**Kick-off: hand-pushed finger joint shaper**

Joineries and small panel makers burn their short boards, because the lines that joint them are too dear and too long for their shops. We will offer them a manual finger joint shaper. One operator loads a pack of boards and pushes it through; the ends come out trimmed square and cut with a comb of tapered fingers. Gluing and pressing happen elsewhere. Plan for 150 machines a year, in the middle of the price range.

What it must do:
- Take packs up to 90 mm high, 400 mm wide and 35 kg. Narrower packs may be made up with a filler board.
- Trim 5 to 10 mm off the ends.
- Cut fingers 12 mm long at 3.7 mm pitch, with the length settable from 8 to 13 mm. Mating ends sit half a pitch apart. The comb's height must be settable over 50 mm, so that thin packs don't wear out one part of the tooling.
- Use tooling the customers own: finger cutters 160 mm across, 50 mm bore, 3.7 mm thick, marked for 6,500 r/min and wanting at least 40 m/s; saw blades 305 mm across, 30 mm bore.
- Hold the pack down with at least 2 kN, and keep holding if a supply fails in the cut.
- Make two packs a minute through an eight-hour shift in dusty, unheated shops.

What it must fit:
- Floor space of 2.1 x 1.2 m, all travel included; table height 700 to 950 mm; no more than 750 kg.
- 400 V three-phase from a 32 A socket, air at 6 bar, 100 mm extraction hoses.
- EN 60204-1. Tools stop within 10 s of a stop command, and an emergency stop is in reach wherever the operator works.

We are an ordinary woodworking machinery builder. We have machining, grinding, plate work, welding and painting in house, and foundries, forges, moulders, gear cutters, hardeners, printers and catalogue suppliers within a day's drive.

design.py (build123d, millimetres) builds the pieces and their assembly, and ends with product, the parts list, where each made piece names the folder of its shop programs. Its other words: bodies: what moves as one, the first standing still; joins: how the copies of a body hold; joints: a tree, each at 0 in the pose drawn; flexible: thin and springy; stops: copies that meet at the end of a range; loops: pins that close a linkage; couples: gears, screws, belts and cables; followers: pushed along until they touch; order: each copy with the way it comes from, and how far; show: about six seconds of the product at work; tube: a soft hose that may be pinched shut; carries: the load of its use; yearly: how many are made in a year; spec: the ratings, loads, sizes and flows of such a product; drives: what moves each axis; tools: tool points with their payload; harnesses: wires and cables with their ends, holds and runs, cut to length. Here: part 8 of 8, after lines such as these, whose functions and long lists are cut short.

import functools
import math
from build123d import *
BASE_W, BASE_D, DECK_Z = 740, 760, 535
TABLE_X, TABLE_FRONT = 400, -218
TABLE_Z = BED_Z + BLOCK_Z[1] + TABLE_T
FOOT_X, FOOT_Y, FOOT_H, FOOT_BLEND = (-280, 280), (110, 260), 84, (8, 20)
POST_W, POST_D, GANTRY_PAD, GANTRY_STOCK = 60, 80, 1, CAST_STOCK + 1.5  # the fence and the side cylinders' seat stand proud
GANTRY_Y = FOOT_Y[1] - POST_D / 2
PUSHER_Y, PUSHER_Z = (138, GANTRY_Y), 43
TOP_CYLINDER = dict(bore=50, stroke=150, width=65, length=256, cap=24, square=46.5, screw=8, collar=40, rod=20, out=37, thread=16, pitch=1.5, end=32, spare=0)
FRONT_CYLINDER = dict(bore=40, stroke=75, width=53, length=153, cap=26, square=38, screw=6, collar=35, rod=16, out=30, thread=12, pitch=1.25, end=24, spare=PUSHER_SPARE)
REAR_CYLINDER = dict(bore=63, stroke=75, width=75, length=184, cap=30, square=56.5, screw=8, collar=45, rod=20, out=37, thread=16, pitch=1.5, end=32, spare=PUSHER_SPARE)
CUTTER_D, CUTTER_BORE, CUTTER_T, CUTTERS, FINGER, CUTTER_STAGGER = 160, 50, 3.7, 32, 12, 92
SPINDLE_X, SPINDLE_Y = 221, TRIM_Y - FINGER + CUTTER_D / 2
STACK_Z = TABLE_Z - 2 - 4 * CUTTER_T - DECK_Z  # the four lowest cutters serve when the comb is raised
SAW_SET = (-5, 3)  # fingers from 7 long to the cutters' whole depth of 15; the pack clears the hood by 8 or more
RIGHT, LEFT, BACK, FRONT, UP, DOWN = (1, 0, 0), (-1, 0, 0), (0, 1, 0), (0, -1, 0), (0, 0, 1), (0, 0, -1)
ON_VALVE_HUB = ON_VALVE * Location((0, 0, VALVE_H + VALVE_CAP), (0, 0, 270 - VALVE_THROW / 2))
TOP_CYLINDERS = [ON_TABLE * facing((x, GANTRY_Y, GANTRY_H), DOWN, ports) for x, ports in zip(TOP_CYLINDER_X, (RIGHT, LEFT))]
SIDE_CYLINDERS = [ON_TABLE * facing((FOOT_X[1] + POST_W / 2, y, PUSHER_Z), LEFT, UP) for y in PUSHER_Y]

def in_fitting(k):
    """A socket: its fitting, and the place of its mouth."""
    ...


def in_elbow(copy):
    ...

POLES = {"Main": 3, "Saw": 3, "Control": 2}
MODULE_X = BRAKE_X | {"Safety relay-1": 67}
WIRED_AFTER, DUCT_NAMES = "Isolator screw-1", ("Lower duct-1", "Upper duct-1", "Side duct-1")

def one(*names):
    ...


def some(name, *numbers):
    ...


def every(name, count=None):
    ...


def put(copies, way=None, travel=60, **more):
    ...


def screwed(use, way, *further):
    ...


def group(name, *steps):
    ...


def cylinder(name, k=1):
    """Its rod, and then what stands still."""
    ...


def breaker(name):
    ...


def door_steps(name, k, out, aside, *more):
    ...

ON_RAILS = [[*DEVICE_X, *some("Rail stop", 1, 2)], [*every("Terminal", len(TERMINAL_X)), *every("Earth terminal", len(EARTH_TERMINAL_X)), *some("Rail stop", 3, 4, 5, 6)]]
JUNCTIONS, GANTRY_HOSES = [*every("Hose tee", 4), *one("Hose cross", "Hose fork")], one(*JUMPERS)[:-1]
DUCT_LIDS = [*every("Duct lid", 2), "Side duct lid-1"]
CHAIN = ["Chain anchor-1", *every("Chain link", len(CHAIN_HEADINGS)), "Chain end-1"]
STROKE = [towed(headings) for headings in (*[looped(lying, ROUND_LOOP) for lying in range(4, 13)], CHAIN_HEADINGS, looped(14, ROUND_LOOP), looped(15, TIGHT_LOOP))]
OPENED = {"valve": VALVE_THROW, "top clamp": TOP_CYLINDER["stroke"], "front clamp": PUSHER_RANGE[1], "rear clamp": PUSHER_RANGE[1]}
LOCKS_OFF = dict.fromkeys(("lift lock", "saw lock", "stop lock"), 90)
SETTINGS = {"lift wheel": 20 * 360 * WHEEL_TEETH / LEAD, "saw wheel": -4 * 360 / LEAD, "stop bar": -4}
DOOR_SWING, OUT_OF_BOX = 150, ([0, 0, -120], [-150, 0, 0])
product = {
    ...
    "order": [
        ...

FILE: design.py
        put("@saw guard", path=[[0, -50, 0], [0, 0, 500]]), screwed("Guard screw", FRONT, [0, -60, 0], [0, 0, 400]),
        put("Saw arbor-1", path=[[0, -55, 0], [-300, 0, 0]]), put("Arbor screw-1", FRONT, 72),

        put("Hogger-1", path=[[0, -62, 0], [0, 0, 400]]), put("Saw blade-1", path=[[0, -50, 0], [0, 0, 400]]), put("Saw flange-1", FRONT, 45), put("Saw lock washer-1", FRONT, 30), put("Saw nut-1", FRONT, 30),
        put("Guard cover-1", FRONT, 40), screwed("Guard cover screw", FRONT),

        put(every("Rail", 2), UP), screwed("Rail screw", UP), put("Bed cover-1", UP), screwed("Cover screw", UP),
        group("stop post", put("Stop post-1"), put("Stop flange-1", RIGHT), put("Stop guide-1", UP)),
        put("@stop post", LEFT), screwed("Stop post screw", LEFT), put("Stop pin-1", UP), put("Stop slide-1", UP), put("Stop cap-1", UP), screwed("Stop cap screw", UP),
        put("Stop lock lever-1", UP), put("Stop bar-1", FRONT), screwed("Stop bar screw", FRONT), put("Backstop nut-1", BACK), screwed("Backstop screw", BACK),

        group("front pusher", put("Front pusher-1"), put("Front sleeve-1", RIGHT)),
        group("rear pusher", put("Rear pusher-1"), put("Rear sleeve-1", RIGHT)),
        group("pressure beam", put("Pressure beam-1"), put("Pressure sole-1", DOWN)),
        group("gantry", put("Gantry-1"), screwed("Gantry stud", UP), put("Stud nut-1", UP),
              put(cylinder("Top"), UP, 240), put(cylinder("Top", 2), UP, 240), put(cylinder("Front"), RIGHT, 150), put(cylinder("Rear"), RIGHT, 150),
              screwed("Top cylinder screw", DOWN), screwed("Front cylinder screw", LEFT), screwed("Rear cylinder screw", LEFT),
              put(one("Front rod nut", "Rear rod nut"), LEFT, 35), put("@front pusher", LEFT, 30), put("@rear pusher", LEFT, 30), put("Pusher shoe-1", BACK), screwed("Shoe screw", RIGHT),
              put("Guide block-1", BACK), screwed("Guide block screw", BACK), put(every("Guide rod", 2), RIGHT, 350), put(every("Top rod nut", 2), DOWN),
              put("@pressure beam", DOWN, 100),  # the rods are turned into the beam and the pushers by their flats
              put(one("Hand valve", "Valve hub"), FRONT), screwed("Valve cap screw", FRONT), screwed("Valve screw", FRONT),
              put(one("Valve lever", "Valve knob"), ON_VALVE_HUB.x_axis.direction, 20),
              put([*some("Straight fitting", 1, 4, 5), "Flow control-1"], RIGHT, 15), put(["Straight fitting-2", "Flow control-2", "Check valve-1", "Silencer-1"], LEFT, 15),
              put(["Straight fitting-3", *some("Flow control", 3, 4, 5)], UP, 15)),
        group("damper", put("Damper lug-1"), put(one("Damper", "Damper rod"), LEFT), put("Damper nut-1", LEFT, 70)),
        group("table", put("Table-1"), put(every("Block dowel", 4), DOWN), put(every("Rail block", 4), DOWN), screwed("Block screw", DOWN),
              put(every("Setting lug", 2), DOWN), screwed("Lug screw", DOWN), put(every("Setting nut", 2), FRONT), screwed("Setting screw", FRONT),
              put(["Buffer-1", *some("Grease nipple", 4, 5)], LEFT), put(["Table magnet-1", *some("Grease nipple", 6, 7)], RIGHT), screwed("Magnet screw", RIGHT),
              put(one("Table stop box", "Table emergency stop"), DOWN), screwed("Stop box screw", DOWN), put(every("Table cable clip", 3), DOWN), screwed("Table clip screw", DOWN),
              put("Table handle-1", LEFT), screwed("Handle screw", LEFT), put(every("Gantry dowel", 2), UP), put("@gantry", UP), screwed("Gantry screw", DOWN),
              put("@damper", DOWN), screwed("Damper screw", DOWN)),
        put("@table", RIGHT, 900), put("End stop-1", LEFT), put("End stop-2", RIGHT), put(some("End stop screw", 1, 2), LEFT), put(some("End stop screw", 3, 4), RIGHT),
        put(some("Catch screw", 1, 2), FRONT), put(some("Catch screw", 3, 4), BACK),
        put("Chain tray-1", FRONT), screwed("Tray screw", FRONT), put("Chain bracket-1", RIGHT), screwed("Bracket screw", RIGHT), put("Cable gland-8", LEFT, 15),
        put("Chain anchor-1", UP), screwed("Chain screw", UP, [0, 0, 30]),
        *[put(link, in_place="opened") for link in CHAIN[1:]],  # each link's cheeks spring over the pins of the next
        screwed("Tow screw", UP, [0, 0, 120]), put(every("Tow nut", 2), DOWN, 25),
        group("service unit", put("Service unit-1"), put("Elbow-1", FRONT), put("Regulator hose-1", RIGHT, 20),
              put("Soft start valve-1", BACK), put(one("Dump valve", "Dump sleeve"), BACK), put("Straight fitting-6", BACK)),
        put("@service unit", LEFT), screwed("Service unit screw", LEFT), put("Hose tee-5", path=[[20, 0, 0], [0, 70, -200], [-150, 0, 0]]),
        *[put(junction, UP) for junction in JUNCTIONS],
        *[put(hose, in_place="threaded") for hose in GANTRY_HOSES],  # bent and pushed into their sockets while the junctions are held in the hand

        group("switch plate", put("Switch plate-1"), put(every("DIN rail", 2), LEFT), screwed("DIN rail screw", LEFT),
              *[put(copies, LEFT) for copies in (*map(breaker, POLES), *ON_RAILS[0][len(POLES):])], put("Comb busbar-1", UP, 15),
              *[put(duct, LEFT) for duct in DUCT_NAMES], screwed("Duct screw", LEFT, [-70, 0, 0]),
              *[put([copy, copy.replace("-", " bar-")] if "terminal" in copy.lower() else copy, LEFT) for copy in ON_RAILS[1]]),
        put(some("Cable gland", 1, 2, 3), RIGHT, 15), put(some("Cable gland", 4, 5), FRONT, 80), put("Cable gland-6", UP), put("Cable gland-7", DOWN, 15),
        put(some("Gland nut", 1, 2, 3), path=[[-20, 0, 0], *OUT_OF_BOX]), put([*some("Gland nut", 4, 5), *every("Pressure switch", 2)], path=[[0, 50, 0], *OUT_OF_BOX]),
        put("Supply grommet-1", path=list(OUT_OF_BOX)), put(every("Pressure switch nut", 2), FRONT, 20),
        put(some("Cable clip", 1, 2, 3), DOWN, 15), put(some("Clip screw", 1, 2, 3), DOWN, 15), put(every("Motor cable clip", 2), RIGHT, 15), put(some("Clip screw", 5, 6), RIGHT, 15),
        put(every("Plate spacer", 4), LEFT, 150), put("@switch plate", LEFT, 150), screwed("Switch plate screw", LEFT),
        *[put(module, path=[[-7, 0, 0], [0, 0, -12], [-53, 0, 0], [0, 0, -16], [-120, 0, 0]]) for module in MODULE_X],
        put("Isolator-1", UP), put("Supply gland-1", BACK), screwed("Isolator screw", UP, [0, 0, 80]),
        *door_steps("Rear door", 2, BACK, RIGHT, put("Door tongue-1", FRONT), screwed("Tongue screw", BACK), put(every("Tongue nut", 2), FRONT)),
        put("Door switch-1", FRONT, 30), screwed("Door switch screw", DOWN),
        group("button panel", put("Button panel-1"), put([*every("Start button", 2), *every("Stop button", 2), "Emergency stop-1"], LEFT), put([*one("Clamp lamp", "Lamp lens"), *every("Lamp terminal", 2)], LEFT),
              put([*every("Start contact", 2), *every("Stop contact", 2), *one("Emergency contact", "Lamp nut")], RIGHT)),
        put("@button panel", LEFT, 80), screwed("Panel screw", LEFT),
        put(one("Isolator lid", "Isolator knob"), UP), screwed("Isolator lid screw", UP),
        put(DUCT_LIDS, LEFT, 100), put("Door seal-1", LEFT), *door_steps("Side door", 1, LEFT, BACK),
    ],
    "show": [
        {"move": OPENED, "seconds": 0.5},
        *[{"move": move, "seconds": 0.12, "steady": True} for move in STROKE[-4::-1]],
        {"move": LOCKS_OFF, "seconds": 0.2},
        {"move": SETTINGS, "seconds": 0.5},
        {"move": dict.fromkeys(SETTINGS, 0), "seconds": 0.5},
        {"move": dict.fromkeys(LOCKS_OFF, 0), "seconds": 0.2},
        {"move": {"valve": 0, "front clamp": -12, "rear clamp": -12, "top clamp": 126}, "seconds": 0.4},
        {"move": {"top clamp": 99}, "seconds": 0.4},
        *[{"move": move | {"saw": 360 * k, "spindle": 720 * k}, "seconds": 0.25, "steady": True} for k, move in enumerate(STROKE[1:], 1)],
        {"move": OPENED, "seconds": 0.5},
    ],
    "spec": {
        "size": [1740, 1000, 1340],
        "grams": 650000,
        "volts": 400,
        "watts": 9700,
        "mates": [["Saw arbor-1", "saw arbor 30"], ["Motor plate-1", "IEC 132S base"], ["Saw carriage-1", "IEC 90L base"],
                  ["Straight fitting-6", "push-in 8"], ["Button panel-1", "22 hole"],
                  *[["Gantry-1", f"ISO mounting {c['bore']}", list(place.position), list(-place.z_axis.direction)]
                    for c, place in zip((TOP_CYLINDER, FRONT_CYLINDER, REAR_CYLINDER), (TOP_CYLINDERS[0], *SIDE_CYLINDERS))]],
        "flows": [{"of": "air", "bar": 6, "in": list((in_fitting(6)[1] * Pos(0, 0, -3)).position), "out": list((in_elbow("Elbow-1")[1] * Pos(0, 0, -3)).position), "bore": 5}],
        "loads": [{"joint": "top clamp", "newtons": 3140},  # the clamps at 8 bar, the tools at their motors' pull-out torque
                  {"on": "Gantry-1", "newtons": 3490, "way": list(LEFT), "at": [TABLE_X + FOOT_X[0] + POST_W / 2, GANTRY_Y, TABLE_Z + PUSHER_Z]},
                  {"on": "Spindle-1", "newtons": 340, "way": list(BACK), "at": [SPINDLE_X, SPINDLE_Y, DECK_Z + STACK_Z + CUTTERS * CUTTER_T / 2]},
                  {"joint": "spindle", "newton_metres": 27}, {"joint": "saw", "newton_metres": 16}],
        "work": [{"drive": "top clamp", "by": "fluid", "out": "top clamp", "travel": 150, "newtons": 2000, "rated": 2350},
                 {"drive": "lift wheel", "by": "hand", "out": "lift", "travel": 60, "newtons": 1300},  # the quill's weight, and the belt's grip on the drum
                 {"drive": "saw wheel", "by": "hand", "out": "saw slide", "travel": SAW_SET[1] - SAW_SET[0], "newtons": 200}],
    },
}
